Morning. The small cabinet shops we sell to still drill hinge seats one at a time, and their doors hang crooked. I'd like us to build them a pneumatic hinge boring machine: lay the door down, press a pedal, and the seats for both hinges are bored in one stroke. A seat is a 35 mm cup 12.5 mm deep, 20 to 25 mm from the door's edge, with two 8 mm dowel holes 45 mm apart and 9.5 mm further in. Those three holes must sit true to each other within 0.2 mm. Doors are 16 to 30 mm thick and up to 600 mm wide, with hinges 300 to 1,400 mm apart. One person changes that spacing several times a day. Tall doors, up to 2.4 m, go through twice and hang out past the ends. We need four doors a minute.

The bits are stock ones: 10 mm flatted shank, 57.5 mm long, either hand. Their supplier says 3,000 to 4,000 rpm, 1.2 kW and 600 N of push per hinge. Some customers use another hole pattern, so changing over should take minutes. Shops have 110 V, 60 Hz on a 50 A socket, air at 6 to 8 bar on G1/4, and chipboard dust everywhere. Their benches are 800 mm high and the table must match. Allow 2 m of wall, 1 m of depth without hoses, and 350 kg. People lean on tables, so take 400 N anywhere. After a power or air failure nothing may start by itself, and a raised tool mustn't drop.

We'd make 300 a year and need to build each for about $3,500. We're a sheet-metal and machine shop. There's no money for casting patterns or moulds, and one fitter and one electrician will put each machine together.

---

**What the door asks for**

Each hinge needs 600 N of thrust, 1.2 kW and three bits turning close together. The other loads are 400 N of leaning and a door pushed home against one end of the fence, for which I take 100 N. Four doors a minute leaves 15 s a door, most of it for handling.

**Decisions**

1. **Bore from above.** The thrust then presses the door onto the table. From below, the clamps would have to hold down more than 600 N at each hinge, and chips would fall into the drives.

2. **Two columns behind the fence, not a bridge.** A bridge for 1,400 mm of spacing, with heads 246 mm wide over their hold-downs, needs posts about 1.65 m apart. In line with the bits, they would block a 2.4 m door. Columns leave the front and both ends open. The price is an overhang: the spindle stands 182 mm ahead of the front rail.

3. **Supported 25 mm round rails, 144 mm apart.** Profiled rails would take the lift better, but they cost more and want truer seats. The cost aim settles it. Thrust lifts each front block by 600 × 326 / 144 = 1,360 N. The lock adds 754 × 70 / 144 = 367 N, or 489 N at 8 bar, and the sprung pads that hold the door about 280 N; the weight takes some back. An open block bears less in lift than the 2 × 980 N of its two bushes, so this comes near its limit, but it stands still while boring. Travel gives spacings from 255 to 1,550 mm.

4. **An air lock, not a hand clamp.** A 40 mm cylinder gives 1,257 mm² × 0.6 MPa = 754 N on a rubber-faced disc, which bears on a flat steel land between the rails. A pressure switch in its line lets the controls know that the head is held; a plain hand clamp gives no such signal. Below 4 bar that head's motor and feed drop out.

5. **A through-rod feed cylinder, 50 mm bore, 80 mm stroke.** Its ring area, 1,649 mm² × 0.6 MPa, gives 990 N against the 600 needed. The upper rod carries the depth nut, 1.5 mm a turn, so the stop works directly on the feed. A spool on the lower rod floats in a fork on the slide, which keeps side load off the cylinder.

6. **Two 20 mm guide rods and four ball bushes.** Cylinder and spindle are 187 mm apart and the bush centres 103 mm, so each bush takes 600 × 187 / 103 / 2 = 545 N, against a rating of 882 N.

7. **One motor and three geared spindles per head.** The dowel axes are only 24.4 mm from the cup's, too near for separate motors. Module 1.25 gears with 20 and 19 teeth fit that distance. The cup bit runs at 3,400 rpm and the dowel bits at 3,400 × 20 / 19 = 3,580 rpm, the other way, so they are left-handed. A 1.5 kW motor draws 17.5 A; two draw 35 A, within a 40 A breaker and the 50 A socket.

8. **A gearbox that comes off with one screw.** A split collar grips a 46 mm nose under the motor, and a 4 mm pin in a 4.1 mm hole, 29.5 mm out, sets it square. The play moves a dowel hole by 24.4 × 0.05 / 29.5 = 0.04 mm. Another pattern is another gearbox; the bit guard in front of it comes off first.

9. **Sprung pads beside each head.** They stand 17.5 mm lower than the bits, so they hold the door first and strip it off afterwards. Bare bits would turn within reach of the hand that holds the door, so a clear guard joins the two pads and covers bits and chucks from the front. Its sides end 4 mm ahead of the cup's axis, so they leave the back of the cup bit bare. Its edge stands 2 mm above the pads' faces and so comes down 15.5 mm ahead of the bits. Two screws free it for a change of bits or gearbox.

10. **Table and fence.** The top is 12 mm phenolic laminate. With the cup 20.5 mm from the edge, 371 mm of door rests on it, more than half of 600. The fence is a 40 mm slotted aluminium section on slotted end brackets, level with the table so that long doors pass. The slots end with its face 20 mm behind the cup's axis, 2.5 mm clear of the cup bit; longer ones would let it be clamped under the bits. The stops have flaps that fold up out of the way.

11. **A shut steel cabinet.** Switchgear sits behind gaskets, and every line enters through its own gland or membrane. The valves are outside on the back, so their oily exhaust stays out. Each motor's contactor holds itself in and needs its start button after any failure. A pilot check valve under each piston keeps a raised head up without air. When the air returns, a head left down would rise by itself and the locks would press again, so a reset valve behind the air unit shuts under 2.5 bar, vents the lines and opens again only by its button.

**How it is made**

- Cabinet, table frame and columns: laser-cut sheet and plate, folded and welded. At 300 a year this needs no patterns. Tabs, slots and notches locate pieces for welding.
- Rail seats: milled and tapped in one set-up after welding and stress relief, because welding pulls the frame.
- Slide and gear case: milled from aluminium plate. The slide's bush seats are bored in one set-up, and so are the case's three spindle seats, which hold the hole pattern.
- Spindles, gears and drive sockets: turned or hobbed, hardened where they wear, then ground.
- Adapters, collars, couplings, depth nuts and plungers: turned from bar or sawn slices.
- Table top: routed. Fence: sawn from extruded section. Bit guards: cut from clear polycarbonate sheet and folded.
- Bought: motors, cylinders, valves, air unit, rails and blocks, bearings, bits, switchgear, conduits and pedal.

**Order of assembly**

1. Weld the cabinet and its table frame, mill the rail seats, then coat.
2. Fit valves and air unit to the back, then the switchgear plate. Wire the control fascia on the bench.
3. Screw down the table top and rails, the second rail set parallel to the first.
4. Build each column: blocks, lock, feed cylinder, slide and rods, lid and depth stop. Run the columns onto the rails.
5. Build the gearboxes. Bolt each motor with its adapter to a slide and clamp its gearbox on.
6. Add bits, hold-downs and guards. Lay hoses and cables while back and columns are open, then fit the fascia and close the covers.
7. Fit the rails' end plates, the fence and its stops. Test earth, leaks, rotation, emergency stop and loss of air; bore a sample and set the pointers to it.

**Check against the brief**

The model that follows still lacks the feed regulators, the stop buttons with their safety relay and bit guards without gaps, and all three hold up its release.

- Three holes within 0.2 mm: to be tested. The slide's tilt under thrust moves all three together, so it affects the edge distance more than the pattern.
- Edge distance 20 to 25 mm: met; the fence allows 20 to 97 mm.
- Cup 12.5 mm deep in doors of 16 to 30 mm: to be tested at 16 mm. That door needs 79 of the 80 mm stroke, and the table's give under thrust could use up the last one; longer chucks must then bring the bits lower. Thicker doors need less, and the pads clear 63 mm.
- Door width 600 mm: met, with 371 mm supported.
- Spacing 300 to 1,400 mm: met, 255 to 1,550 mm. Resetting by one person: to be tested.
- Doors of 2.4 m: met; both ends are open at table height, and from either stop as drawn at least 1.5 m of the door rests on the table, more than half.
- Four a minute: to be tested. At 100 mm/s the stroke takes 0.8 + 0.5 + 0.8 = 2.1 s.
- Bits, speed and power: met, with 10 mm chucks, 3,400 and 3,580 rpm and 1.5 kW.
- Thrust, 600 N: missed until the front rail block's rating in lift is known. The cylinder gives 990 N at 6 bar, but the block works near its limit.
- Pattern change in minutes: to be timed.
- Supply: met, 35 A for the motors and a G1/4 inlet.
- Dust: to be tested.
- Table height: met, 800 mm.
- Space: met, about 1,800 mm long with both heads at the ends of their travel, and 940 mm deep with the pedal, without hoses.
- Mass: estimated at 240 to 275 kg; to be weighed.
- Leaning, 400 N: to be tested. The top spans up to 420 mm between cross members and will give a little.
- No restart and no drop: missed in part. Motors need their start buttons, a raised head is held, and after an air failure the lines stay empty until someone presses the reset valve's button. But a lock whose selector is left at free lifts again by itself when the power returns; the safety relay asked for below must prevent that. To be tested on every machine.
- $3,500: not costed. Folded steel, round rails, one motor per head and bought units serve it, but parts and hours have to be priced before release.
- One fitter and one electrician: not shown. The weights that the fitter must lift alone have to be worked out, and the first build timed.

**Weak spots, still open**

- A stalled feed pushes with 990 N at 6 bar, more at 8, and overloads the front rail block and the slide's ball bushes, so blunt bits must be changed. The block's rating in lift needs the supplier's word. A regulator before each feed valve must keep a stall within that and the bushes' rating; if this leaves under 600 N, profiled rails are needed, at more cost.
- The fence is held only at its ends and bows if pushed hard in the middle. It has no scale for edge distance. The bow under 100 N there must be worked out; a clamp to the table at mid-length would cure it, and the brackets need a scale.
- With the fence set back more than about 70 mm from the cup, a raised flap stands in the columns' way. The brief's 25 mm keeps clear of this.
- The bit guards are open behind, to clear the fence's flaps, so a hand can still reach round a pad to the bits. With the head up, the guard's edge stands 35 to 49 mm above the door, so a hand can also slip under it and lie where the bits come down. Both gaps must be closed before release, by rear panels shaped round the fence and its flaps and a sliding skirt set to the door's thickness; failing that, the buyer must be asked about two-hand buttons instead of the pedal. Where a hinge sits less than about 80 mm from the door's end, the outer pad misses the door and the guard's edge bears on it instead.
- The one emergency stop is on the console, where a wide door overhangs it, and there is no safety relay. Each head needs a stop button above the door, and all stops a safety relay with hand reset; that takes more cores in the depth switch's cable, as each loom's entry seal is full. This need is missed: the relay's circuit and the buttons' housings have yet to be worked out.
- A sudden loss of air can leave a head in the cut, with its motor off. Once air is back, the reset valve's button lifts it; the operating instructions must say so.

design.py (build123d, millimetres) builds the pieces and their assembly, and ends with product, the parts list, where each made piece names the folder of its shop programs. Its other words: bodies: what moves as one, the first standing still; joins: how the copies of a body hold; joints: a tree, each at 0 in the pose drawn; stops: copies that meet at the end of a range; couples: gears, screws, belts and cables; followers: pushed along until they touch; springs: their two ends; order: each copy with the way it comes from, and how far; show: about six seconds of the product at work; carries: the load of its use; yearly: how many are made in a year; spec: the ratings, loads, sizes and flows of such a product; drives: what moves each axis; tools: tool points with their payload; harnesses: wires and cables with their ends, holds and runs, cut to length. Part 1 of 7:

FILE: design.py
"""Double-head pneumatic hinge boring machine, 45/9.5 pattern. x toward the operator, y along the table, z up."""
import functools
import math
from collections import namedtuple

from build123d import *


# Sheet and plate
ROOF_T, HATCH_T = 0.91, 1.52
SHEET = 2.28
PLATE = 3.04
TAB_T = 4.76
BED_T = 6.35
DECK_T = 7.94

# Table frame
TABLE_Z = 800
TABLE_L = 1700
TOP_T = 12
TOP_BACK, TOP_FRONT = -150, 353
TOP_CORNER = 2
FRAME_W = 700
FRAME_H = 80
FRAME_TOP = TABLE_Z - TOP_T
FRAME_Z = FRAME_TOP - FRAME_H
BEAM_FLANGE = 60
BEAM_L = TABLE_L - 2 * PLATE
MID_BEAM_X = -120  # web of the beam under the front rail
CROSS_FLANGE = 40
CROSS_COPE = 10  # clears the front beam's flanges
CROSS_Y = (-800, -630, -210, 210, 630, 800)  # middles of the cross members
DIAPHRAGM_Y = (-648, -324, 0, 324, 648)
DIAPHRAGM_PLAY, DIAPHRAGM_CORNER = 0.4, 5
APRON_NICKS, NICK_W, NICK_DEEP = [(-155, 0), (296, 0), (296, FRAME_H)], 2, 3
TOP_SCREW_X = (-108, 322)
TOP_SCREWS = [(TOP_SCREW_X[0], y) for y in CROSS_Y] + [(TOP_SCREW_X[1], y) for y in (CROSS_Y[0], CROSS_Y[-1])]
BED_BACK, BED_FRONT = -352, -152
BED_W = BED_FRONT - BED_BACK
BED_Z = FRAME_TOP + BED_T  # the rails' seats, milled after welding
TRACK_Z = FRAME_TOP + DECK_T  # the land between them, on which the head locks bear
RAIL_PLAY = 0.5  # the rear rail lies against the land; the front rail is set parallel to it

# Cabinet
CABINET_L = 1300
BACK_X = -341
BOW_ROOT_X = 332
BOW_RISE = 98
FOOT_T = TAB_T
CABINET_H = FRAME_Z - FOOT_T
BOW_R = (CABINET_H**2 / 4 + BOW_RISE**2) / (2 * BOW_RISE)
BOW_ANGLE = 2 * math.degrees(math.asin(CABINET_H / 2 / BOW_R))
PEDESTAL_W = 160
FOOT_L = 135
FOOT_X = (-405, 390)  # outer edges of the foot plates
FOOT_Y = (CABINET_L - PEDESTAL_W) / 2
ANCHOR_D = 18
ANCHOR_EDGE = 19
FOOT_CORNER = 20
RECESS_W = CABINET_L - 2 * PEDESTAL_W
FRONT_X = 250
CHEEK_LAP = 10  # behind the front panel
FLOOR_FRONT = BOW_ROOT_X - 2
CONSOLE_TOP_X = 325
CONSOLE_X, CONSOLE_Z = 365, 590  # its nose
CONSOLE_LAP = 8  # the front panel rises so far behind it
FASCIA_W, FASCIA_H, FASCIA_LAP = 930, 74, 15  # the console's opening, and how far the fascia laps it
FASCIA_SCREWS = [((k / 5 - 0.5) * (FASCIA_W + FASCIA_LAP), s * (FASCIA_H + FASCIA_LAP) / 2) for k in range(6) for s in (-1, 1)]
OPENING_W, OPENING_H, OPENING_CORNER = 660, 400, 8
DOOR_W, DOOR_H, DOOR_DEEP = 700, 436, 17.8
DOOR_Z = 345
DOOR_GAP = 4  # its rim presses the gasket down to this
DOOR_SWING = 122
GASKET_W, GASKET_H = 10, 6  # free
HINGE_X = FRONT_X + 6.1
HINGE_Y = -DOOR_W / 2 - 6.1
HINGE_Z = (DOOR_Z - 150, DOOR_Z + 150)
LOCK_Y = 305
ROOF_FRONT, ROOF_Z = 320, FRAME_Z - ROOF_T  # it ends under the front beam's flange
HATCH_W, HATCH_H, HATCH_Z = 440, 180, 560  # opening in the back
HATCH_LAP, HATCH_GASKET_T = 20, 1.5
HATCH_SCREWS = [(a * (HATCH_W + HATCH_LAP) / 2, b * (HATCH_H + HATCH_LAP) / 2) for a in (-1, 0, 1) for b in (-1, 1)]
HOOD_W, HOOD_H, HOOD_DEEP = 80, 110, 60  # conduit entry on the back
HOOD_Y = (-140, 140)  # near the middle of each head's travel
HOOD_TOP = 380
HOOD_OUT = 34  # leaves room to turn the fitting's hexagon
HOOD_BEND, HOOD_BEND_R, HOOD_NECK = 45, 22, 8  # the fitting is an elbow that leads the conduit's slack along the table
HOSE_D, MOTOR_CABLE, VALVE_CABLE, SWITCH_CABLE = 6, 11.2, 5.6, 5
ENTRY_SEAL_Z = HOOD_TOP - 62  # behind each hood; it shuts the cabinet against the hood, which is open to conduit and shop
ENTRY_SEAL_D, ENTRY_SEAL_RIM, ENTRY_SEAL_H, ENTRY_SEAL_T = 50, 60, 9, 3  # its hole, its rim, how far it stands in, its wall
ENTRY_LINES = {  # diameter and place of each line in it, and the slope at which it falls through its membrane
    "motor": (MOTOR_CABLE, 0, -8, 0.7), "throttle": (HOSE_D, 0, 13, 0), "pressure": (SWITCH_CABLE, 12, 7, 0), "switch": (SWITCH_CABLE, -12, 7, 0),
    "feed": (VALVE_CABLE, 14, -7, 0), "lock": (VALVE_CABLE, -14, -7, 0)}
HOSE_GROMMET_D, AIR_GROMMET_D, LID_GROMMET_D = 25, 12.5, 12.5  # their holes
MAINS_THREAD, PEDAL_THREAD = 25, 16  # EN 60423 glands
GLAND_PLAY = 0.5
MAINS_GLAND = (-140, 30)  # y, z on the back
CORD_D, CORD_L, PEDAL_CORD_L = 18, 2200, 2000  # free lengths outside the cabinet
PLUG_D, PLUG_L = 62, 100  # NEMA 5-50P
PLUG_AT = (-330, 840, PLUG_D / 2)
PEDAL_GLAND = (-300, 60)  # y, z on the front
AIR_UNIT_Y, AIR_UNIT_Z = 570, 400  # on the back
RISER_Y = 275  # the hoses to the console's throttles enter and climb here
AIR_GROMMETS = [(y, 250) for y in (-RISER_Y, RISER_Y)]
PEDAL_AT = (440, 0, 0)

# Rails and carriages
RAIL_X = (-324, -180)
RAIL_D, RAIL_H = 25, 33  # SBR25
RAIL_Z = BED_Z + RAIL_H
RAIL_L = TABLE_L - 2
RAIL_FOOT_W, RAIL_FOOT_T = 55, 6
RAIL_WEB, RAIL_NECK, RAIL_NECK_Z = 21.5, 8, 20
RAIL_PITCH = 200
RAIL_HOLES = [(x, y) for x in (-17.5, 17.5) for y in range(-800, 801, RAIL_PITCH)]
RAIL_SHAFT_SCREWS = range(-700, 701, RAIL_PITCH)  # from below, through the support into the shaft
RAIL_COUNTERBORE, RAIL_SCREW_SEAT, RAIL_SHAFT_THREAD = 11, 6.5, 14
BED_HOLES = [(rail + x - BED_BACK, y) for rail in RAIL_X for x, y in RAIL_HOLES]
TRACK_X = (RAIL_X[0] + RAIL_FOOT_W / 2 - BED_BACK, RAIL_X[1] - RAIL_FOOT_W / 2 - RAIL_PLAY - BED_BACK)
BLOCK_W, BLOCK_L, BLOCK_H, BLOCK_RISE = 60, 130, 47, 27  # SBR25LUU
BLOCK_HOLES = [(x, y) for y in (-50, 50) for x in (-20, 20)]
BLOCK_THREAD = 12
BLOCK_WAIST, BLOCK_SHOULDER = 54, (6, 14)  # its flanks slope in between these heights above the axis
BLOCK_OPENING = 50  # degrees
RAIL_BUSH_D, RAIL_BUSH_L, RAIL_BUSH_Y = 40, 59, (-34.5, 34.5)
BLOCK_WALL, BLOCK_SET_L = (BLOCK_WAIST - RAIL_BUSH_D) / 2, 8  # a set screw through it holds each bush and takes up its play
END_PLATE_BACK, END_PLATE_FRONT = -339, -170
END_PLATE_Z, END_PLATE_TOP = 757, 840
END_PLATE_T = TAB_T
END_BOLTS = [(-315, 774), (-195, 774)]
BUFFER_D, BUFFER_TIP, BUFFER_H = 16, 13.4, 10  # on the end plates
BUFFER_ASIDE, BUFFER_DROP = 21.5, 5  # from each rail's axis
BUFFERS = [(rail + aside, RAIL_Z - BUFFER_DROP) for rail, aside in zip(RAIL_X, (BUFFER_ASIDE, -BUFFER_ASIDE))]
HEAD_Y = (-275, 125)

# Fence and stops
FENCE = 40
FENCE_L = 1750
FENCE_X = -108
FENCE_TOP = TABLE_Z + FENCE
SLOT_MOUTH = 8.4
SLOT_W = 14
SLOT_LIP = 1.6
SLOT_DEEP = 11.8
CELL_W, CELL_PITCH = 10.2, 27  # the section's hollow corners
FENCE_CORE_W, FENCE_CORE_D = 11.4, 12.8
RULE_W, RULE_L, RULE_T = 8, 1700, 0.76
RULE_END = 5
RULE_TICKS = {10: 6, 5: 4, 1: 2.5}  # every so many millimetres a tick of this length
TICK_EDGE, TICK_W, TICK_DEEP = 0.8, 0.15, 0.3
BRACKET_BACK, BRACKET_FRONT = -169, 84
BRACKET_H = 49
BRACKET_LIP = 31
BRACKET_SCREWS = [(-133, 772), (48, 772)]
BRACKET_SLOT = (-115, -37.6)  # at its rear end the columns still pass the stop blocks; at its front end the fence's face is 20 behind the cup's axis
BRACKET_SLOT_W, BRACKET_CORNER = 8.4, 10
HEIGHT_SLOT_L, HEIGHT_SLOT_W, HEIGHT_SLOT_DROP = 14, 7, 6
FENCE_SCREW_OUT = 17.5
STOP_Y = (-695, 790)  # faces of the stop blocks on which the flaps turn
STOP_W, STOP_L, STOP_H = 22, 40, 21
STOP_BEVEL = 2
TONGUE_W, TONGUE_H = SLOT_MOUTH - 0.4, SLOT_LIP - 0.4  # runs in the fence's slot
PIVOT_THREAD = 13
STOP_KNOB_Y = 25
PIVOT_RISE = 12
PIVOT_Z = FENCE_TOP + PIVOT_RISE
FLAP_NECK = 6.4  # leaves 1.64 for a wave washer, which keeps the flap flat on its block
FLAP_SPRING_D, FLAP_SPRING_BORE, FLAP_SPRING_T = 21, 10.5, 1  # DIN 137 B10, 2.1 high when free
FLAP_SPRING_CREST, FLAP_SPRING_TROUGH = 1.5, 6.5  # from its middle
FLAP_HUB = 19
FLAP_BUSH_BORE, FLAP_BUSH_D, FLAP_BUSH_T = 6.2, 10, 3
FLAP_CHAMFER = 0.5
FLAP_REACH = 39
FLAP_GAP = 4  # from its toe to the table
FLAP_BEVEL_W, FLAP_BEVEL_H = 8, 16
FLAP_SWING = 186.9

# Column
COLUMN_BACK, COLUMN_FRONT = -289, -133
COLUMN_W = 150
COLUMN_IN = COLUMN_W - 2 * PLATE
DECK_BACK = -359
DECK_Z = RAIL_Z + BLOCK_RISE
COLUMN_Z = DECK_Z + DECK_T
LID_Z = 1291
LID_TOP = LID_Z + PLATE
COLUMN_H = LID_Z - COLUMN_Z
LID_SCREWS = [(x, y) for x in (-270, -151) for y in (-58, 58)]
LID_TAB_W, LID_TAB_CORNER = 20, 5
LID_SLOT_W = 12
FORK_SLOT_W, FORK_SLOT_Z, FORK_SLOT_TOP = 90, 997, 1125
GUIDE_Z, GUIDE_TOP = 987, 1260
SHIM_T = 0.5  # chosen at assembly to fill the gap between the welded lugs
GUIDE_L = GUIDE_TOP - GUIDE_Z - SHIM_T
LUG_Z = (GUIDE_Z - BED_T, GUIDE_TOP)
LUG_REACH, LUG_W, LUG_CORNER = 47, 140, 8
TENON_W, TENON_PLAY = 40, 0.2  # tabs that locate lugs and shelf in the column's face
TENON_SHORT = 1.35  # leaves room for the plug weld
SHELF_BACK, SHELF_HOLE = 36, 40.5
GUIDE_X = -103
GUIDE_Y = (-40, 40)
GUIDE_D = 20
GUIDE_HOLE = 10.5
GUIDE_CHAMFER = 0.8
GUIDE_THREAD, GUIDE_THREAD_L = 10, 22
REAR_CONDUIT_Z = 1031
Fitting = namedtuple("Fitting", "thread body height conduit bore")
REAR_FITTING = Fitting(32, 42, 40, 33.5, 25)
TOP_FITTING = Fitting(20, 25, 35, 19.2, 14)
LID_ENTRY_X, LID_ENTRY_Y = -260, 32
LID_GROMMET_X, LID_GROMMET_Y = -258, -18
WINDOW_X, WINDOW_W = -210, 102  # in the far side, under and over the shelf
WINDOWS = ((905, 1120), (1152, 1262))
WINDOW_LAP = 20
WINDOW_SCREWS = [(s * (WINDOW_W + WINDOW_LAP) / 2, z) for s in (-1, 1) for z in range(895, 1276, 189)]
RELEASE_HOLE = 6  # in the cover, over the check valve's button
POST_D, POST_L = 19.05, 90  # welded to carriage 1; its buffer meets the edge of carriage 2
POST_X, POST_Z, POST_THREAD = RAIL_X[1], 867, 20
HEAD_BUFFER_D, HEAD_BUFFER_H, HEAD_BUFFER_STUD = 25, 15, 18
HEAD_W = COLUMN_W + POST_L + HEAD_BUFFER_H  # least spacing; the bit guards then pass each other by 8

# Rule and pointers of the heads, behind the fence
POINTER_Y = 60  # beside the spindle, where it is seen between gear case and hold-down; its rule is shifted as far, and so reads as the fence's does at the cup
HEAD_RULE_X, HEAD_RULE_L = -138, 1560  # its front edge, on the table top
POINTER_T, POINTER_W, POINTER_Z = 1.21, 30, DECK_Z + DECK_T / 2
POINTER_RISE, POINTER_STEP = 5, 11  # above and below its screws
POINTER_TAPER, POINTER_TIP, POINTER_GAP = 26, 0.5, 1
POINTER_SCREWS, POINTER_THREAD = (-7, 7), 9
POINTER_SET = 2  # either way in its slots, to a trial hole

# Head lock
CLAMP_X = -254
CARRIAGE_HOLES = [(rail + x - CLAMP_X, y) for rail in RAIL_X for x, y in BLOCK_HOLES]
POINTER_HOLES = [(COLUMN_FRONT - CLAMP_X, POINTER_Y + y, POINTER_Z - DECK_Z) for y in POINTER_SCREWS]
CLAMP_W, CLAMP_L = 54.5, 70  # compact cylinder 40 x 25
CLAMP_SCREWS = 38
CLAMP_ROD_HOLE = 16
CLAMP_PORTS = (8.2, 61.8)
CLAMP_STROKE = 25
CLAMP_GAP = 22.5
CLAMP_DISC_D = 76
LINING_BORE, LINING_T = 22, 2
CLAMP_DISC_Z = TRACK_Z + CLAMP_GAP + LINING_T
CLAMP_ROD_OUT = 7
STEM_L = COLUMN_Z - CLAMP_ROD_OUT - CLAMP_DISC_Z - DECK_T
STEM_D, STEM_BORE, STEM_FOOT = 22, 8.4, 7
STEM_NECK, STEM_NECK_L = 15, 3
STEM_NOSE, STEM_NOSE_L = 13, 4
STEM_FLATS = 19
LOCK_TEE_W, LOCK_TEE_L = 14, 19  # in the port that clamps
LOCK_TEE_BRANCH, LOCK_TEE_THREAD, LOCK_TEE_BORE = (13, 0, 11), 7, 4.5
SENSOR_FLATS, SENSOR_HEX_H, SENSOR_D, SENSOR_H = 24, 10, 22, 30  # pressure switch on the tee's branch
SENSOR_TAB, SENSOR_TAB_PITCH = (6.3, 0.8, 8), 11  # DIN 46244

# Feed cylinder and depth stop
STROKE = 80
CYLINDER_X = -185
CYLINDER_Z = 1145
CYLINDER_L = 186
CYLINDER_BORE = 50
CAP_W, CAP_H = 62, 33
CYLINDER_SCREWS = 46.5
CYLINDER_PORTS = (CAP_H / 2, CYLINDER_L - CAP_H / 2)
ANVIL_H = 3
ANVIL_Z = CYLINDER_Z + CYLINDER_L + ANVIL_H
ROD_D = 20
ROD_THREAD = 16
ROD_PITCH = 1.5
ROD_Z = (1076, 1108, ANVIL_Z + STROKE + 3, 1487)  # ends and shoulders; the upper thread is ordered longer, and stays 3 out of the gland
SPOOL_Z, SPOOL_TOP = ROD_Z[0], 1099
SPOOL_D, SPOOL_NECK, SPOOL_FLATS = 37, 24, 32
SET_STROKE = 59
DEPTH_RANGE = 50
BUMPER_Z = ANVIL_Z + SET_STROKE
BUMPER_D, BUMPER_BORE, BUMPER_T = 48, 33, 3
BUMPER_SEAT_D, BUMPER_SEAT_BORE, BUMPER_SEAT_DEEP = BUMPER_D + 0.2, BUMPER_BORE - 0.2, 2.5
DISC_Z = BUMPER_Z + BUMPER_T - BUMPER_SEAT_DEEP
DISC_D, DISC_T = 83, 6
DEPTH_NUT_D, DEPTH_NUT_H = 31.5, 64.5
DEPTH_SPIGOT, DEPTH_PLAY = 28, 0.08  # bonded into the disc, which bears on its shoulder
DEPTH_BORE = 53  # takes the rod's shoulder at the shortest stroke
DEPTH_BORE_D = ROD_D + 0.5
DEPTH_FLATS, DEPTH_HEAD_H = 24, 15
SWITCH_L, SWITCH_W, SWITCH_H = 27.8, 10.3, 15.9
SWITCH_X, SWITCH_Y, SWITCH_Z = -204, -40.5, 1320
SWITCH_HOLES = [(-11.1, 5.15), (11.1, -5.15)]
LEVER_X, LEVER_Z = -11.5, 8.9
LEVER_TILT, LEVER_SWING = 6.9, 6.8
SWITCH_TABS = (0.5, -6)
SWITCH_BACK = SWITCH_Y + SWITCH_W / 2
SWITCH_FOOT_SCREWS = [(x, -16) for x in (-9, 9)]
LID_SWITCH_HOLES = [(SWITCH_X - CYLINDER_X + x, SWITCH_BACK + y) for x, y in SWITCH_FOOT_SCREWS]
SWITCH_LIFT, SWITCH_NUT_H = 6, 2  # the bracket stands on two jack screws, which set the switching point by 2 either way
SWITCH_FOOT_Z = LID_TOP + SWITCH_LIFT
SWITCH_RISE = SWITCH_Z - SWITCH_FOOT_Z
SWITCH_BRACKET_L, SWITCH_BRACKET_FOOT, SWITCH_BRACKET_H = 31, 22, SWITCH_RISE + 10

# Slide and hold-downs
SLIDE_T, SLIDE_W, SLIDE_H = 50.8, 160, 154
SLIDE_Z = 1094
SLIDE_FACE = GUIDE_X + SLIDE_T / 2
BUSH_D, BUSH_L = 32, 42
BUSH_IN = 4.3
BUSH_GROOVE_D, BUSH_GROOVE_W = 33.7, 1.3  # DIN 472
SPACER_D, SPACER_BORE, SPACER_L = 31.75, 25.4, SLIDE_H - 2 * (BUSH_IN + BUSH_L) - 0.1
STUD_THREAD, FORK_THREAD, ARM_THREAD = 15, 18, 18  # depths of the M8 in the slide
FORK_T = 12  # ground
FORK_W, FORK_TINE = 54, 20
SPOOL_GROOVE = (SLIDE_Z - FORK_T - SPOOL_Z, SLIDE_Z + 0.1 - SPOOL_Z)  # round the fork, from the spool's lower face
FORK_SCREWS = [(x, y) for x in (-15, 12) for y in (-13, 13)]
ARM_BACK, ARM_FRONT = -131, 53
ARM_Z = 1105
ARM_H, ARM_T, ARM_CORNER = 55, TAB_T, 16
ARM_LIP = 43
ARM_SCREWS = [(-120, 1141), (-97, 1141)]
HOLD_X = 25
HOLD_Y = 102
HOLD_TUBE_D = 33
HOLD_TUBE_Z = 979
HOLD_THREAD, HOLD_THREAD_L, HOLD_FLANGE = 28, 12, 3  # the plunger's guide
HOLD_PITCH = 1.5
HOLD_RELIEF = 3
HOLD_NECK = 25.6
HOLD_BORE = HOLD_THREAD - HOLD_PITCH
HOLD_FLATS = 30
HOLD_ROOF = 10
HOLD_TRAVEL = 70
PLUNGER_D = 16
PLUNGER_HEAD = 4
PLUNGER_THREAD, PLUNGER_STUD_L, PLUNGER_NECK = 10, 18, 7.8
PAD_THREAD = 21
SPRING_Z, SPRING_TOP = HOLD_TUBE_Z + HOLD_THREAD_L + PLUNGER_HEAD, ARM_Z - HOLD_ROOF
SPRING_D, SPRING_WIRE, SPRING_COILS, SPRING_FREE = 25, 2, 10, 112
PAD_D, PAD_H = 38, 33
PAD_CHAMFER = 0.8
PAD_Z = 863
GUARD_SEAT, GUARD_T, GUARD_W = 18, 2, 247  # a flat on each pad, from its axis; the bit guard's sheet and its outer width
GUARD_RISE, GUARD_H = 2, 83  # from above the pads' faces up to the gear case
GUARD_THREAD = 9

# Motor
MOTOR_H = 80
SPINDLE_X = SLIDE_FACE + MOTOR_H
MOTOR_Z = 1074
MOTOR_FEET = [(y, z) for y in (-62.5, 62.5) for z in (50, 150)]
MOTOR_FOOT_T = 10
STUD_L = 40
FLANGE_D = 120
FLANGE_CIRCLE = 100
FLANGE_HOLES = [(a * FLANGE_CIRCLE / math.sqrt(8), b * FLANGE_CIRCLE / math.sqrt(8)) for a in (-1, 1) for b in (-1, 1)]
SPIGOT_D = 80
SHAFT_D, SHAFT_L = 19, 40
KEYWAY_FLOOR = 6
MOTOR_KEY_W, MOTOR_KEY_L, MOTOR_KEY_Z = 6, 32, -21  # DIN 6885
CORE_D = 122
FIN_D = 144
FIN_Z, FIN_TOP = 26, 160
COWL_D = 156
COWL_Z, COWL_SHOULDER, COWL_TOP = 158, 208, 230
BOX_X = 106  # terminal box
BOX_W = 84
BOX_Z, BOX_TOP = 29, 98
BOX_FLOOR = 74
BOX_LID = 4
BOX_ENTRY_X, BOX_ENTRY_Y = 88, 22
BOARD_Y, BOARD_Z, BOARD_PITCH = 14, 50, 8  # terminals of winding, earth and thermostat
CAPACITOR_D, CAPACITOR_L = 50, 118
CAPACITOR_X, CAPACITOR_Y, CAPACITOR_Z = 75, -71, 72
STRAP_ANGLE = math.degrees(math.atan2(CAPACITOR_Y, CAPACITOR_X))
STRAP_Z, STRAP_TOP = 118, 153
STRAP_SEAT = 76
MOTOR_RPM = 3400
MOTOR_NM = 4.2
MOTOR_AMPS = 17.5

# Boring head
DOWEL_SPAN = 45
DOWEL_AHEAD = 9.5
SPINDLES = [(0, 0), (DOWEL_AHEAD, -DOWEL_SPAN / 2), (DOWEL_AHEAD, DOWEL_SPAN / 2)]
MODULE = 1.25
CENTRE_TEETH, SIDE_TEETH = 20, 19
BACKLASH = 0.06
MESH_ANGLE = math.degrees(math.atan2(DOWEL_SPAN / 2, DOWEL_AHEAD))
SIDE_PHASE = MESH_ANGLE * (1 + CENTRE_TEETH / SIDE_TEETH) % (360 / SIDE_TEETH)
ADAPTER_T = 8
ADAPTER_RECESS = 3.5
NOSE_D = 46
SPIGOT_PLAY = 0.03  # in the adapter's two centring fits
NOSE_BORE = 36
NOSE_Z = 1040
COLLAR_SPIGOT, COLLAR_D = 61, 71
COLLAR_Z, COLLAR_STEP_Z, COLLAR_TOP = 1018, 1043, 1065.5
COLLAR_SCREW = (7, 29.5, 1054.5)
COLLAR_EXIT = -12
COLLAR_SLIT = 2
COLLAR_COUNTERBORE = 10.5
COLLAR_THREAD, COLLAR_THREAD_L = 5, 10
COLLAR_BOLTS = [(24.5 * math.cos(a), 24.5 * math.sin(a)) for a in (k * math.pi / 2 for k in range(4))]
INDEX_Y, INDEX_HOLE = -29.5, 4.1  # a pin in the collar enters the adapter, and sets the dowel spindles parallel to the fence
INDEX_L, INDEX_OUT = 12, 3.5
TANG_Z, COUPLING_Z, COUPLING_TOP = 1021.5, 1029, 1068
COUPLING_D = 31
COUPLING_DEEP = COUPLING_TOP - MOTOR_Z + SHAFT_L + 0.5
COUPLING_KEYWAY = SHAFT_D / 2 + 2.8  # DIN 6885; its floor, from the axis
COUPLING_SCREWS = (1046, 1058)
KEY_HOLE = 5  # in the adapter's nose, for the set screws' key
TANG = 6
TANG_PLAY = 0.1
CASE_W, CASE_L = 76, 96
CASE_Z, CASE_STEP_Z, CASE_TOP = 948, 977, 1009
CASE_NOSE_BACK, CASE_NOSE_FRONT, CASE_NOSE_L = -20, 28, 84
COVER_T = 10
COVER_SEAL_D, COVER_SEAL_W = 26, 4
COVER_THREAD, COVER_THREAD_L = 6, 13
COVER_SCREWS = [(x, y) for x in (-29, 29) for y in (-40, 40)]
CASE_DOWELS = [(-28, -22), (-28, 22)]
PIN_TIGHT, PIN_FREE, PIN_DEEP = 3.98, 4.03, 10  # dowel holes in case and cover
CHAMBER_D = (36, 32, 32)  # round each spindle
NIPPLE_Z = 996
BEARING_BORE, BEARING_D, BEARING_W = 10, 22, 6
BEARING_RINGS, BEARING_TRACK, BEARING_BALL = (13.8, 14.4), 16, 3.2
BEARING_Z = (956, 980)
BEARING_SEAT = BEARING_D  # H6: the outer rings of the 6900 bearings slide in it
PRELOAD_GAP = 0.6  # for a wave washer under each upper bearing
SLEEVE_D, SLEEVE_BORE, SLEEVE_L = 12.7, 10.2, BEARING_Z[1] - BEARING_Z[0] - BEARING_W  # the spacer between the inner rings
CASE_GROOVE_D, CASE_GROOVE_W, CASE_CLIP_T = 23, 1.1, 1  # DIN 472
SPINDLE_GROOVE_D, SPINDLE_GROOVE_W = 9.6, 1.1  # DIN 471
SEAL_TRACK = 12
JOURNAL_D, GEAR_SEAT_D = BEARING_BORE + 0.004, BEARING_BORE - 0.02  # k5 and f7
RELIEF_CUT, RELIEF_W = 0.4, 0.9  # off the diameter, at a ground shoulder
CASE_CLIP_Z = (BEARING_Z[0] + BEARING_W, BEARING_Z[1] - PRELOAD_GAP - CASE_CLIP_T)  # the cup spindle has only the upper one
GEAR_Z = BEARING_Z[1] + BEARING_W
GEAR_HUB = 2
GEAR_HUB_D = 12.5
GEAR_FILLET = 0.6
GEAR_FACE = 12
SOCKET_Z, SOCKET_LEDGE_Z, SOCKET_TOP = GEAR_Z + GEAR_HUB + GEAR_FACE, 1014.5, 1028
SOCKET_D = 20
SOCKET_FLANGE, SOCKET_NECK_L, SOCKET_SHOULDER = 28, 0.6, 3
THRUST_D, THRUST_H, THRUST_BALL = 35, 10, 5.5  # 51104
THRUST_Z = SOCKET_Z + SOCKET_SHOULDER  # the cup bit's thrust passes through inner rings, gear and socket to this bearing, and on into cover and collar
THRUST_SEAT = THRUST_Z + THRUST_H - CASE_TOP
SOCKET_BORE = 13.5
SOCKET_SLOT_Z = TANG_Z - 1
SOCKET_FILLET = 0.76
HUB_KEYWAY = BEARING_BORE / 2 + 1.4  # its floor, from the axis
SOCKET_THREAD, SOCKET_THREAD_L = 4, 11
KEY_W, KEY_L, KEY_DEEP = 3, 12, 1.8  # DIN 6885
KEYWAY_L = KEY_L + 0.1
KEY_Z = (993, 1007)
CHUCK_Z = 920
CHUCK_D, CHUCK_L = 20, 27
CHUCK_SCREWS = (925.5, 933.5)
SHANK_D = 10
SHANK_FLAT = 4.2
BIT_Z = TABLE_Z + STROKE + 0.5
BIT_L = 57.5
CHUCK_DEEP = 22
CUP_D = 35
CUP_SETBACK = 20.5  # a hinge cup's centre from the door's edge
CUP_TURNS = 12  # of the depth nut, for a cup 12.5 deep in a door of 18
DOWEL_D = 8

# Controls
CHASSIS_W, CHASSIS_H, CHASSIS_OFF = 580, 340, 22
CHASSIS_X, CHASSIS_Z = FRONT_X - 250, DOOR_Z
CHASSIS_LIP = 32
CHASSIS_SCREWS = [(y, CHASSIS_Z + z) for y in (-307, 307) for z in (-130, 130)]
CHASSIS_HOLE, CHASSIS_WASHER_T = 9, 3  # the holes clear the weld studs' flanges
UPRIGHT_X, UPRIGHT_Y = CHASSIS_X - CHASSIS_OFF, 325  # the two angles that carry the mounting plate
UPRIGHT_W, UPRIGHT_FLANGE, UPRIGHT_H = 80, 30, ROOF_Z - FOOT_T - SHEET
DIN_L = 400
DIN_Z = (398, 224)
DIN_SCREWS = (-170, 0, 170)
DIN_W, DIN_DEEP, DIN_T = 35, 7.5, 1  # EN 60715
CLAW_DEEP, CLAW_PLAY = 5.5, 0.1
Device = namedtuple("Device", "width height depth nose shoulder poles")
BREAKER = Device(35.6, 85, 68, 45, 44, 2)
MOTOR_BREAKER = Device(45, 89, 70, 45, 52, 4)
CONTACTOR = Device(45, 85, 97, 51, 68, 6)
SUPPLY = Device(40, 90, 100, 70, 90, 4)
RELAY = Device(15.8, 90, 76, 32, 50, 3)
MAINS_TERMINAL = Device(12.2, 47.7, 42, 16, 31.5, 1)
TERMINAL = MAINS_TERMINAL._replace(width=6.2)
DISTRIBUTOR = Device(27, 66, 47, 30, 38, 3)
END_CLIP = Device(9.5, 44, 30, 20, 24, 0)
CLIP_SCREW_L, CLIP_THREAD = 30, 22  # its tip bears on the rail's floor, and draws the claws up under the lips
ENTRY = 0.6  # height of the wire entries, as a share of the shoulder
CREEPAGE = 2.6  # from clamp to clamp
FUNNEL = 2  # from a terminal's face to its clamp
UPPER_ROW = (END_CLIP, BREAKER, DISTRIBUTOR, DISTRIBUTOR, MOTOR_BREAKER, MOTOR_BREAKER, BREAKER, CONTACTOR, CONTACTOR, SUPPLY, RELAY, RELAY, END_CLIP)
MAINS_ROW = (END_CLIP, *[MAINS_TERMINAL] * 4, END_CLIP)
HEAD_TERMINALS = ("PE", "U", "V", "RUN", "COOL", "AIR", "CLAMPED", "ARMED", "DEPTH", "FEED", "FEED 0V", "FREE 0V", "FREE")  # from each end of the row
PEDAL_SLOTS = (len(HEAD_TERMINALS), len(HEAD_TERMINALS) + 1)
LOWER_ROW = (END_CLIP, *[TERMINAL] * (2 * len(HEAD_TERMINALS) + 2), END_CLIP)
ROWS = ((UPPER_ROW, -198, DIN_Z[0]), (MAINS_ROW, -181.5, DIN_Z[1]), (LOWER_ROW, -96.3, DIN_Z[1]))  # devices, y of the first, z
DUCT_W, DUCT_DEEP, DUCT_WALL = 40, 60, 1.5
DUCT_SLOT, DUCT_PITCH, DUCT_FOOT = 10, 20, 12
DUCT_Y = 225
DUCT_Z = (488, 308)
DUCT_L, SIDE_DUCT_L = 2 * DUCT_Y + DUCT_W, DUCT_Z[0] - DUCT_Z[1] - DUCT_W
DUCT_GAPS = (  # y of the fingers that are broken out for wires, in the lower and the upper wall of each long duct
    ((-170, -150, -130, -110, -90, -70, -50, -30, 10, 30, 70), ()),
    ((-230, -170, -150, -130, *range(-90, 91, DUCT_PITCH)), (-170, -150, -110, -90, -70, -30, 30, 70)))
DUCT_SCREWS, SIDE_DUCT_SCREWS = (-200, 0, 200), (-40, 40)
DUCT_HOLES = [(y, z) for z in DUCT_Z for y in DUCT_SCREWS] + [(y, DIN_Z[0] + z) for y in (-DUCT_Y, DUCT_Y) for z in SIDE_DUCT_SCREWS]
VALVE_Y = (-210, -70, 70, 210)  # feed 1, lock 1, lock 2, feed 2; outside on the back, so that their oily exhaust stays out of the cabinet
VALVE_Z = 115
FEED_OUTLETS = (0, 6)  # of the eight in the row, those that send a head down
VALVE_GLAND = (84.5, 31.5, 11)
EARTH_Y, EARTH_Z = -222, 238  # on the mounting plate
EARTH_WASHER_T = 0.7
EARTH_LUG_Z = EARTH_WASHER_T + 5.2
EARTH_LUG_T = 1.2
EARTH_SEATS = (0, EARTH_LUG_Z + EARTH_LUG_T)  # one nut holds the stud, the other the lugs
BOND_L, BOND_FLANGE, BOND_FLANGE_T = 16, 7.5, 1  # ISO 13918 M6: length, flange, its height
BOND_AT = ((-345, 390), (-400, 330), (-270, 200))  # y, z on the near upright, the front and the door
CONSOLE_BOND, FASCIA_BOND = (285, -105), (-305, -24)  # x, y on the console's floor; along and up the fascia's back
ISOLATOR_Y = -390
LAMP_Y, DEVICE_PITCH = 65, 50  # the row stands off the middle, which leaves 210 for a straight screwdriver at the isolator's outgoing clamps
SELECTOR_Y = [LAMP_Y + k * DEVICE_PITCH for k in (-2, -1, 1, 2)]  # motor 1, lock 1, lock 2, motor 2
THROTTLE_Y = [LAMP_Y + k * DEVICE_PITCH for k in (-3, 3)]
START_BUTTON_Y = [LAMP_Y + k * DEVICE_PITCH for k in (-4, 4)]
STOP_BUTTON_Y = 390
START_TRAVEL = 4
THROTTLE_L, THROTTLE_W, THROTTLE_DEEP = 32, 18, 26
THROTTLE_PORTS = (-8, 8)  # 1 from the valve, 2 to the cylinder's lower chamber
DEVICE_HOLE = 22.3  # IEC 60947-5-1
NOTCH_W, NOTCH_H, NOTCH_AT = 3.2, 3.9, 11  # against turning
SPINDLE_HOLE = 12.5  # for the isolator's shaft and the throttles' necks
FITTING_H = 19
RETURN_THROTTLE_H = 33
ELBOW_RISE = 14
ELBOW_REACH = 20
CHECK_CROWN = 14
TEE_REACH = 23
TIE_MOUNT_W, TIE_MOUNT_H = 19, 4.6
LOOM_Y = {"motor": (128, 72), "signal": (98, 35)}  # each head's cables come down the back and along the floor to their terminals
SIGNAL_LANES = {"pressure": 8.2, "switch": 3.1, "feed": -2.3, "lock": -8}  # side by side in their ties
LOOM_TIE_Z, LOOM_TIE_X = 187, -130
WALL_TIES = {"riser low": 380, "riser middle": 510, "riser high": 640}  # z
ROOF_TIES = {"corner": (-290, 270), "back": (-165, 255), "middle": (-40, 240), "fore": (85, 225)}  # x, y of the hoses to the console
UPRIGHT_TIE_Z = 620
WIRE_TIES = {"over": 45, "between": 130}  # x of the wires from the uprights to the console, under the roof
CONSOLE_DEVICES = {"lamp": LAMP_Y, **{f"{name} {k + 1}": y for name, row in (("selector", SELECTOR_Y), ("start", START_BUTTON_Y)) for k, y in enumerate(row)}}
FASCIA_LOOM = 25  # above the devices, on the fascia's back
FASCIA_TIE_LEAD = 35  # each device's wires leave the last tie so far before it
FASCIA_TIE_Y = {**{name: y + FASCIA_TIE_LEAD for name, y in CONSOLE_DEVICES.items()}, "plug": 365}
FASCIA_PLUG_W = 22.2  # Mini-Fit 2x5, tied on edge
FASCIA_NETS = ("+24V", "+24S", "0V", "FREE1", "ON1", "HOLD1", "FREE2", "ON2", "HOLD2")  # from its pin 1
AIR_TIES = {"air high": (400, 330), "air middle": (370, 230), "air low": (330, 135)}
CORD_TIE = (120, 20)  # y, z on the back
FLOOR_TIES = {"floor 1": (140, -270), "floor 2": (70, -150)}
COLUMN_TIE_Z = {"low": 1135, "high": 1215}
LOCK_TIE_X, LOCK_TIE_Z = -222, 965

# Emergency stop
ESTOP_D = 22  # threaded body in the hole
ESTOP_COLLAR = 29.5  # collar diameter
ESTOP_COLLAR_H = 11  # collar height
ESTOP_HEAD = 40  # mushroom head diameter
ESTOP_HEAD_H = 19  # head height
ESTOP_RISE = 39  # head's top above the panel
ESTOP_TRAVEL = 5  # travel to the latch
ESTOP_MAX_PANEL = 5  # thickest panel
ESTOP_NUT = 29  # fixing ring diameter
ESTOP_NUT_H = 6  # fixing ring height
ESTOP_DEEP = 47  # depth behind the panel's front
ESTOP_BLOCK_W = 10  # width of one contact block
ESTOP_BLOCK_L = 38  # length of the contact blocks
ESTOP_BLOCKS = 2  # contact blocks side by side
ESTOP_SCREW = 5.5  # head of a terminal screw, turned from behind

# Selectors and start button
SELECTOR_REACH = 14  # handle's length from the axis to its pointer end
SELECTOR_BEZEL = 30  # bezel diameter
SELECTOR_RIM = 9  # bezel height above the panel
SELECTOR_FACE = 23  # diameter of the turning part in the bezel
SELECTOR_TALL = 25  # highest point above the panel
SELECTOR_DRAWN = 45
SELECTOR_DEPTH = 45  # depth behind the panel's front, without wires

# Pilot lamp
LAMP_D, LAMP_THREAD_L = 22, 27  # its body
LAMP_DEPTH = 42  # behind the panel's front
LAMP_COLLAR, LAMP_COLLAR_H = 29, 3
LAMP_SEAL, LAMP_SEAL_T = 28, 1  # rubber ring under the collar
LAMP_NUT, LAMP_NUT_H = 29, 5
LAMP_BAY_W, LAMP_BAY_DEEP = 13.6, 9  # for each terminal
LAMP_TERMINALS = (-6, 6)
LAMP_SCREW = 6.5  # head of a terminal screw
LENS_D, LENS_H = 27, 9
LENS_THREAD, LENS_THREAD_L = 16, 5

# Isolator
ISOLATOR_FRONT = 64  # front plate, square
ISOLATOR_PLATE = 6  # front plate thickness
ISOLATOR_HOLES = 48  # fixing holes apart, both ways
ISOLATOR_SCREW = 4  # fixing screw
ISOLATOR_CENTRE = 12  # the shaft's neck in the panel hole
ISOLATOR_W = 58  # switch body, square
ISOLATOR_BASE = 22  # depth of the indexing part behind the panel
ISOLATOR_STAGE = 12.8  # depth of one contact stage
ISOLATOR_STAGES = 2  # stages, two contacts each
ISOLATOR_GRIP = 44  # knob's grip length
ISOLATOR_KNOB_D = 38  # knob's disc
ISOLATOR_KNOB_H = 26  # knob height above the plate
ISOLATOR_ANGLES = [0, 60]  # knob angles of the positions, clockwise from the top
ISOLATOR_COLLAR, ISOLATOR_COLLAR_BORE, ISOLATOR_COLLAR_H = 53, 47, 15  # round the knob
ISOLATOR_SHACKLE = 8.5  # above the plate; a padlock passes collar and knob only when the switch is off
SHACKLE_HOLE = 7  # for a padlock's shackle of 6

# Foot switch
PEDAL_W = 90  # pedal's width
PEDAL_L = 120  # pedal's length
PEDAL_H = 34  # pedal's top above the floor, free
PEDAL_BASE_W = 132  # base's width
PEDAL_BASE_L = 170  # base's length
PEDAL_HOLE = 4.5  # screw holes
PEDAL_HX = 118  # holes' distance across
PEDAL_HY = 158  # holes' distance along
PEDAL_GUARD = 125  # guard's height above the floor
PEDAL_SWING = 3.3
PEDAL_CABLE = 7  # cable's diameter

# Solenoid valves
VALVE_DEEP = 10  # thread depth
VALVE_BODY = 67  # length of the metal body
VALVE_TALL = 35  # the body, from port face to port face
VALVE_W = 22  # thickness
VALVE_OUTLETS = [-11.25, 11.25]  # outlets A and B along x
VALVE_SUPPLY = 0  # supply P along x
VALVE_EXHAUSTS = [-19.5, 19.5]  # exhausts R and S along x
VALVE_PILOT = 14  # length of the pilot block by the coil
VALVE_COVER = 5  # length of the block at the other end
VALVE_COIL = 29  # coil, length and height
VALVE_HOLE = 4.3  # mounting hole
VALVE_HX = 11  # mounting holes, each side of the middle
VALVE_HY = -13  # mounting holes, from the spool's axis towards the outlets; negative towards the supply

# Air service unit
AIR_UNIT_W, AIR_UNIT_H = 40, 28  # each body
AIR_UNIT_PITCH = 54  # from filter-regulator to lubricator
AIR_UNIT_L = AIR_UNIT_PITCH + AIR_UNIT_W
AIR_UNIT_OFF = 30  # wall to the pipe's axis
AIR_UNIT_HZ = 24  # bracket holes, above and below the pipe
AIR_BRACKET_T = 4
BONNET_D, BONNET_H = 30, 16
AIR_KNOB_D, AIR_KNOB_H = 29, 38
BOWL_D, BOWL_L = 34, 62
GAUGE_D, GAUGE_T = 40, 18

# Reset valve, behind the air service unit
RESET_W, RESET_L = 25, 50
RESET_BUTTON_D = 20

# Air cock
COCK_BORE = 8
COCK_VENT = 2  # empties the lines when the cock is shut; the air that holds each head up is let out at its check valve's button
COCK_L = 42  # length, end to end
COCK_DEEP = 9  # depth of the female thread
COCK_MALE = 9  # length of the male thread
COCK_AF = 20  # both hexagons, across flats
COCK_BALL = 11.2  # ball diameter
COCK_STEM = 5  # stem diameter
COCK_H = 27  # from the pipe's axis to the handle's top
COCK_REACH = 24  # length of the T handle
COCK_NECK = 17  # from the pipe's axis to the top of the stem's neck
HASP_REACH, HASP_W, HASP_T = 17, 11, 2  # on body and handle; their eyes meet when the cock is shut

# Door lock
CAM_LOCK_D = 19  # barrel's thread
CAM_LOCK_FLAT = 16  # barrel across its two flats
CAM_LOCK_L = 20  # barrel length under the head
CAM_LOCK_HEAD = 23  # head diameter
CAM_LOCK_HEADH = 2.5  # head height
CAM_LOCK_PLUG = 13  # plug diameter
CAM_LOCK_AF = 22  # nut across flats
CAM_LOCK_NUT = 3  # nut thickness
CAM_LOCK_CAM = 35  # cam length from the plug's axis
CAM_LOCK_CAMW = 16  # cam width
CAM_LOCK_CAMT = 2  # cam thickness
CAM_LOCK_LIP_W, CAM_LOCK_LIP_FALL = 7, 3  # width and fall of the lips on both edges of the cam
CAM_LOCK_SCREW = 8  # cam screw's head, across flats
CAM_LOCK_KEYW = 7.5  # key blade width
CAM_LOCK_KEYL = 16  # key blade length in the plug

# Door hinges
HINGE_L = 60  # length
HINGE_D = 12  # barrel diameter
HINGE_PIN = 7  # pin diameter
HINGE_LIFT = 22  # height that the door lifts to come off
HINGE_RING = 1  # thickness of the brass ring between the halves

# Threads
G14 = 13.157
G18 = 9.728
PITCH = {3: 0.5, 4: 0.7, 5: 0.8, 6: 1, 8: 1.25, 10: 1.5, 12: 1, 19: 1, G14: 1.337, G18: 0.907}  # larger threads have 1.5
CLEAR = {3: 3.4, 4: 4.5, 5: 5.5, 6: 6.6, 8: 9, 10: 11}
WELD_NUT_HOLE = {6: 8, 8: 10.5}  # DIN 929
WASHER_T = 1.6
CHASSIS_THREADS = [(y, z - CHASSIS_Z) for y, z in [(y, z) for y in DIN_SCREWS for z in DIN_Z] + DUCT_HOLES]  # M4 for rails and ducts
BACK_THREADS = [(y + u, VALVE_Z + VALVE_HY) for y in VALVE_Y for u in (-VALVE_HX, VALVE_HX)] + [(y, HATCH_Z + z) for y, z in HATCH_SCREWS]  # M4
CENTRE_D = 4
EDGE = 0.5  # chamfer on turned ends
FLOOR_FILLET = 0.6
SUNK_HEAD = 2.24  # ISO 10642 head, in thread diameters

UP, DOWN = (0, 0, 1), (0, 0, -1)
FRONT, BACK = (1, 0, 0), (-1, 0, 0)
FAR, NEAR = (0, 1, 0), (0, -1, 0)

STANDING = (Align.CENTER, Align.CENTER, Align.MIN)
HANGING = (Align.CENTER, Align.CENTER, Align.MAX)
SIDES = (-1, 1)


# Features


def toward(point, way, across=None):
    """The place at a point whose z axis is way and whose x axis is across."""
    return Plane(origin=point, z_dir=way, x_dir=across or (FAR if way[0] else FRONT)).location


def block(x, y, z, mode=Mode.ADD):
    """A block between pairs of limits; one number is a width about the middle."""
    spans = [v if isinstance(v, tuple) else (-v / 2, v / 2) for v in (x, y, z)]
    with Locations(tuple((a + b) / 2 for a, b in spans)):
        Box(*(abs(b - a) for a, b in spans), mode=mode)


def oblong(u, v, radius=0, mode=Mode.ADD):
    """The same in a sketch, with rounded corners."""
    (u0, u1), (v0, v1) = (w if isinstance(w, tuple) else (-w / 2, w / 2) for w in (u, v))
    with Locations(((u0 + u1) / 2, (v0 + v1) / 2)):
        if radius:
            RectangleRounded(u1 - u0, v1 - v0, radius, mode=mode)
        else:
            Rectangle(u1 - u0, v1 - v0, mode=mode)


def boss(d, length, way, *points, mode=Mode.ADD):
    with Locations(*[toward(p, way) for p in points]):
        Cylinder(d / 2, length, align=STANDING, mode=mode)


def drill(d, depth, way, *points):
    boss(d, depth, way, *points, mode=Mode.SUBTRACT)


def round_bore(d, depth, way, point):
    """A blind bore in a piece that is hardened, with a radius round its floor."""
    with BuildPart(mode=Mode.PRIVATE) as plug:
        Cylinder(d / 2, depth, align=STANDING)
        fillet(plug.edges().sort_by(Axis.Z)[-1], FLOOR_FILLET)
    add(toward(point, way) * plug.part, mode=Mode.SUBTRACT)


def tap(d, depth, way, *points):
    """Blind threads, drilled three pitches deeper."""
    drill(d, depth, way, *points)
    drill(round(d - PITCH[d] + 0.01, 1), depth + 3 * PITCH[d], way, *points)


def countersink(d, depth, way, *points):
    """Clearance holes for countersunk screws of size d."""
    drill(CLEAR[d], depth, way, *points)
    with Locations(*[toward(p, way) for p in points]):
        Cone(SUNK_HEAD * d / 2, d / 2, (SUNK_HEAD - 1) * d / 2, align=STANDING, mode=Mode.SUBTRACT)


def centre_hole(way, z, d=CENTRE_D):
    """The 60 degree seat for the tailstock."""
    with Locations(toward((0, 0, z), way)):
        Cone(d / 2, 0, d * math.sqrt(3) / 2, align=STANDING, mode=Mode.SUBTRACT)


def pierce(d, *points):
    with Locations(*points):
        Circle(d / 2, mode=Mode.SUBTRACT)


def turn(*profile, mode=Mode.ADD):
    """Revolves a closed profile of (diameter, height) about z."""
    with BuildSketch(Plane.XZ, mode=Mode.PRIVATE) as half:
        Polygon(*[(d / 2, z) for d, z in profile], align=None)
    revolve(half.sketch.faces(), Axis.Z, mode=mode)


def groove(d, width, z):
    """A groove round the z axis, from z upward."""
    turn((d, z), (2 * d, z), (2 * d, z + width), (d, z + width), mode=Mode.SUBTRACT)


def hexagon(flats, z0, z1, mode=Mode.ADD):
    with BuildSketch(Plane.XY.offset(z0), mode=Mode.PRIVATE) as outline:
        RegularPolygon(flats / 2, 6, major_radius=False)
    extrude(outline.sketch, amount=z1 - z0, mode=mode)


def folded(path, t):
    """The section of a sheet that lies left of path, bent with an inside radius of one thickness."""
    points = [Vector(*p) for p in path]
    ways = [(b - a).normalized() for a, b in zip(points, points[1:])]
    lefts = [Vector(-w.Y, w.X) for w in ways]
    others = [p + (a + b) * (t / (1 + a.dot(b))) for p, a, b in zip(points, lefts[:1] + lefts, lefts + lefts[-1:])]
    with BuildSketch(mode=Mode.PRIVATE) as section:
        Polygon(*[(p.X, p.Y) for p in points + others[::-1]], align=None)
        for k in range(1, len(points) - 1):
            corners = (points[k], others[k]) if ways[k - 1].cross(ways[k]).Z > 0 else (others[k], points[k])
            for corner, radius in zip(corners, (2 * t, t)):
                fillet(section.vertices().sort_by_distance(corner)[0], radius)
    return section.sketch


def square(pitch):
    return [(a * pitch / 2, b * pitch / 2) for a in SIDES for b in SIDES]


def on_slope(y=0, up=0, out=0):
    """A place on the console's sloping face."""
    middle = ((CONSOLE_TOP_X + CONSOLE_X) / 2, 0, (FRAME_Z + CONSOLE_Z) / 2)
    return toward(middle, (FRAME_Z - CONSOLE_Z, 0, CONSOLE_X - CONSOLE_TOP_X), FAR) * Pos(y, up, out)


def on_console(y, up=0):
    """The place of a device on the fascia."""
    return on_slope(y, up, HATCH_GASKET_T + SHEET)


# Cabinet


def make_foot_plate():
    with BuildPart() as foot:
        with BuildSketch() as outline:
            oblong((-FOOT_L, 0), PEDESTAL_W)
            fillet(outline.vertices().group_by(Axis.X)[-1], FOOT_CORNER)
            pierce(ANCHOR_D, (-ANCHOR_EDGE, 0))
        extrude(amount=FOOT_T)
    return foot.part


def bowed_panel(back):
    """An upright sheet from x = back to the bow."""
    with BuildPart() as panel:
        with BuildSketch(Plane.XZ):
            with BuildLine():
                Polyline((BOW_ROOT_X, CABINET_H), (back, CABINET_H), (back, 0), (BOW_ROOT_X, 0))
                ThreePointArc((BOW_ROOT_X, 0), (BOW_ROOT_X + BOW_RISE, CABINET_H / 2), (BOW_ROOT_X, CABINET_H))
            make_face()
        extrude(amount=SHEET / 2, both=True)
    return panel.part


def make_end_panel():
    return bowed_panel(BACK_X)


def make_cheek():  # inner side of a pedestal
    return bowed_panel(FRONT_X - CHEEK_LAP)


def make_bow_strip():  # front of a pedestal
    with BuildPart() as strip:
        with BuildSketch(Plane.XZ):
            with BuildLine():
                outer = CenterArc((-BOW_R, 0), BOW_R, -BOW_ANGLE / 2, BOW_ANGLE)
                inner = CenterArc((-BOW_R, 0), BOW_R - SHEET, -BOW_ANGLE / 2, BOW_ANGLE)
                Line(outer @ 0, inner @ 0)
                Line(outer @ 1, inner @ 1)
            make_face()
        extrude(amount=PEDESTAL_W / 2 - SHEET, both=True)
    return strip.part


def make_floor_panel():
    with BuildPart() as floor:
        with BuildSketch():
            oblong((BACK_X + SHEET, FLOOR_FRONT), CABINET_L - 2 * SHEET)
            oblong((FRONT_X - SHEET, BOW_ROOT_X), RECESS_W + 2 * SHEET, mode=Mode.SUBTRACT)
            with Locations(*[(FRONT_X, s * RECESS_W / 2) for s in SIDES]):
                Rectangle(2 * CHEEK_LAP + 1, 2 * SHEET, mode=Mode.SUBTRACT)  # notches that locate the cheeks
        extrude(amount=SHEET)
    return floor.part


def make_roof_panel():  # shuts wood dust out of the cabinet
    with BuildPart() as roof:
        with BuildSketch():
            oblong((BACK_X + SHEET, ROOF_FRONT), CABINET_L - 2 * SHEET)
            for s in SIDES:  # slots for the cheeks
                oblong((FRONT_X - CHEEK_LAP, ROOF_FRONT), tuple(sorted((s * RECESS_W / 2, s * (RECESS_W / 2 + SHEET + TENON_PLAY)))), mode=Mode.SUBTRACT)
        extrude(amount=ROOF_T)
    return roof.part


def make_upright():  # an angle with a tab at each end, welded to floor and roof
    bend = 2 * SHEET
    with BuildPart() as upright:
        with BuildSketch():
            add(folded([(0, -UPRIGHT_W / 2), (0, UPRIGHT_W / 2), (-UPRIGHT_FLANGE, UPRIGHT_W / 2)], SHEET))
        extrude(amount=UPRIGHT_H / 2 - bend, both=True)
        with BuildSketch(Plane.XZ.offset(UPRIGHT_W / 2)):
            add(folded([(-UPRIGHT_FLANGE, -UPRIGHT_H / 2), (0, -UPRIGHT_H / 2), (0, UPRIGHT_H / 2), (-UPRIGHT_FLANGE, UPRIGHT_H / 2)], SHEET))
        extrude(amount=bend - UPRIGHT_W)
    return upright.part


def hatch_outline():
    RectangleRounded(HATCH_W + 2 * HATCH_LAP, HATCH_H + 2 * HATCH_LAP, OPENING_CORNER)
    pierce(CLEAR[4], *HATCH_SCREWS)


def make_rear_cover():
    with BuildPart() as cover:
        with BuildSketch(Plane.YZ):
            hatch_outline()
        extrude(amount=HATCH_T)
    return cover.part


def make_back_panel():
    with BuildPart() as back:
        with BuildSketch(Plane.YZ):
            oblong(CABINET_L - 2 * SHEET, (FOOT_T, FRAME_Z))
            pierce(ENTRY_SEAL_D, *[(y, ENTRY_SEAL_Z) for y in HOOD_Y])
            pierce(MAINS_THREAD + GLAND_PLAY, MAINS_GLAND)
            pierce(AIR_GROMMET_D, *AIR_GROMMETS)
            with Locations((0, HATCH_Z)):
                RectangleRounded(HATCH_W, HATCH_H, OPENING_CORNER, mode=Mode.SUBTRACT)
            pierce(4, *BACK_THREADS)
            pierce(CLEAR[5], *[(AIR_UNIT_Y, AIR_UNIT_Z + s * AIR_UNIT_HZ) for s in SIDES])
        extrude(amount=SHEET)
    return back.part
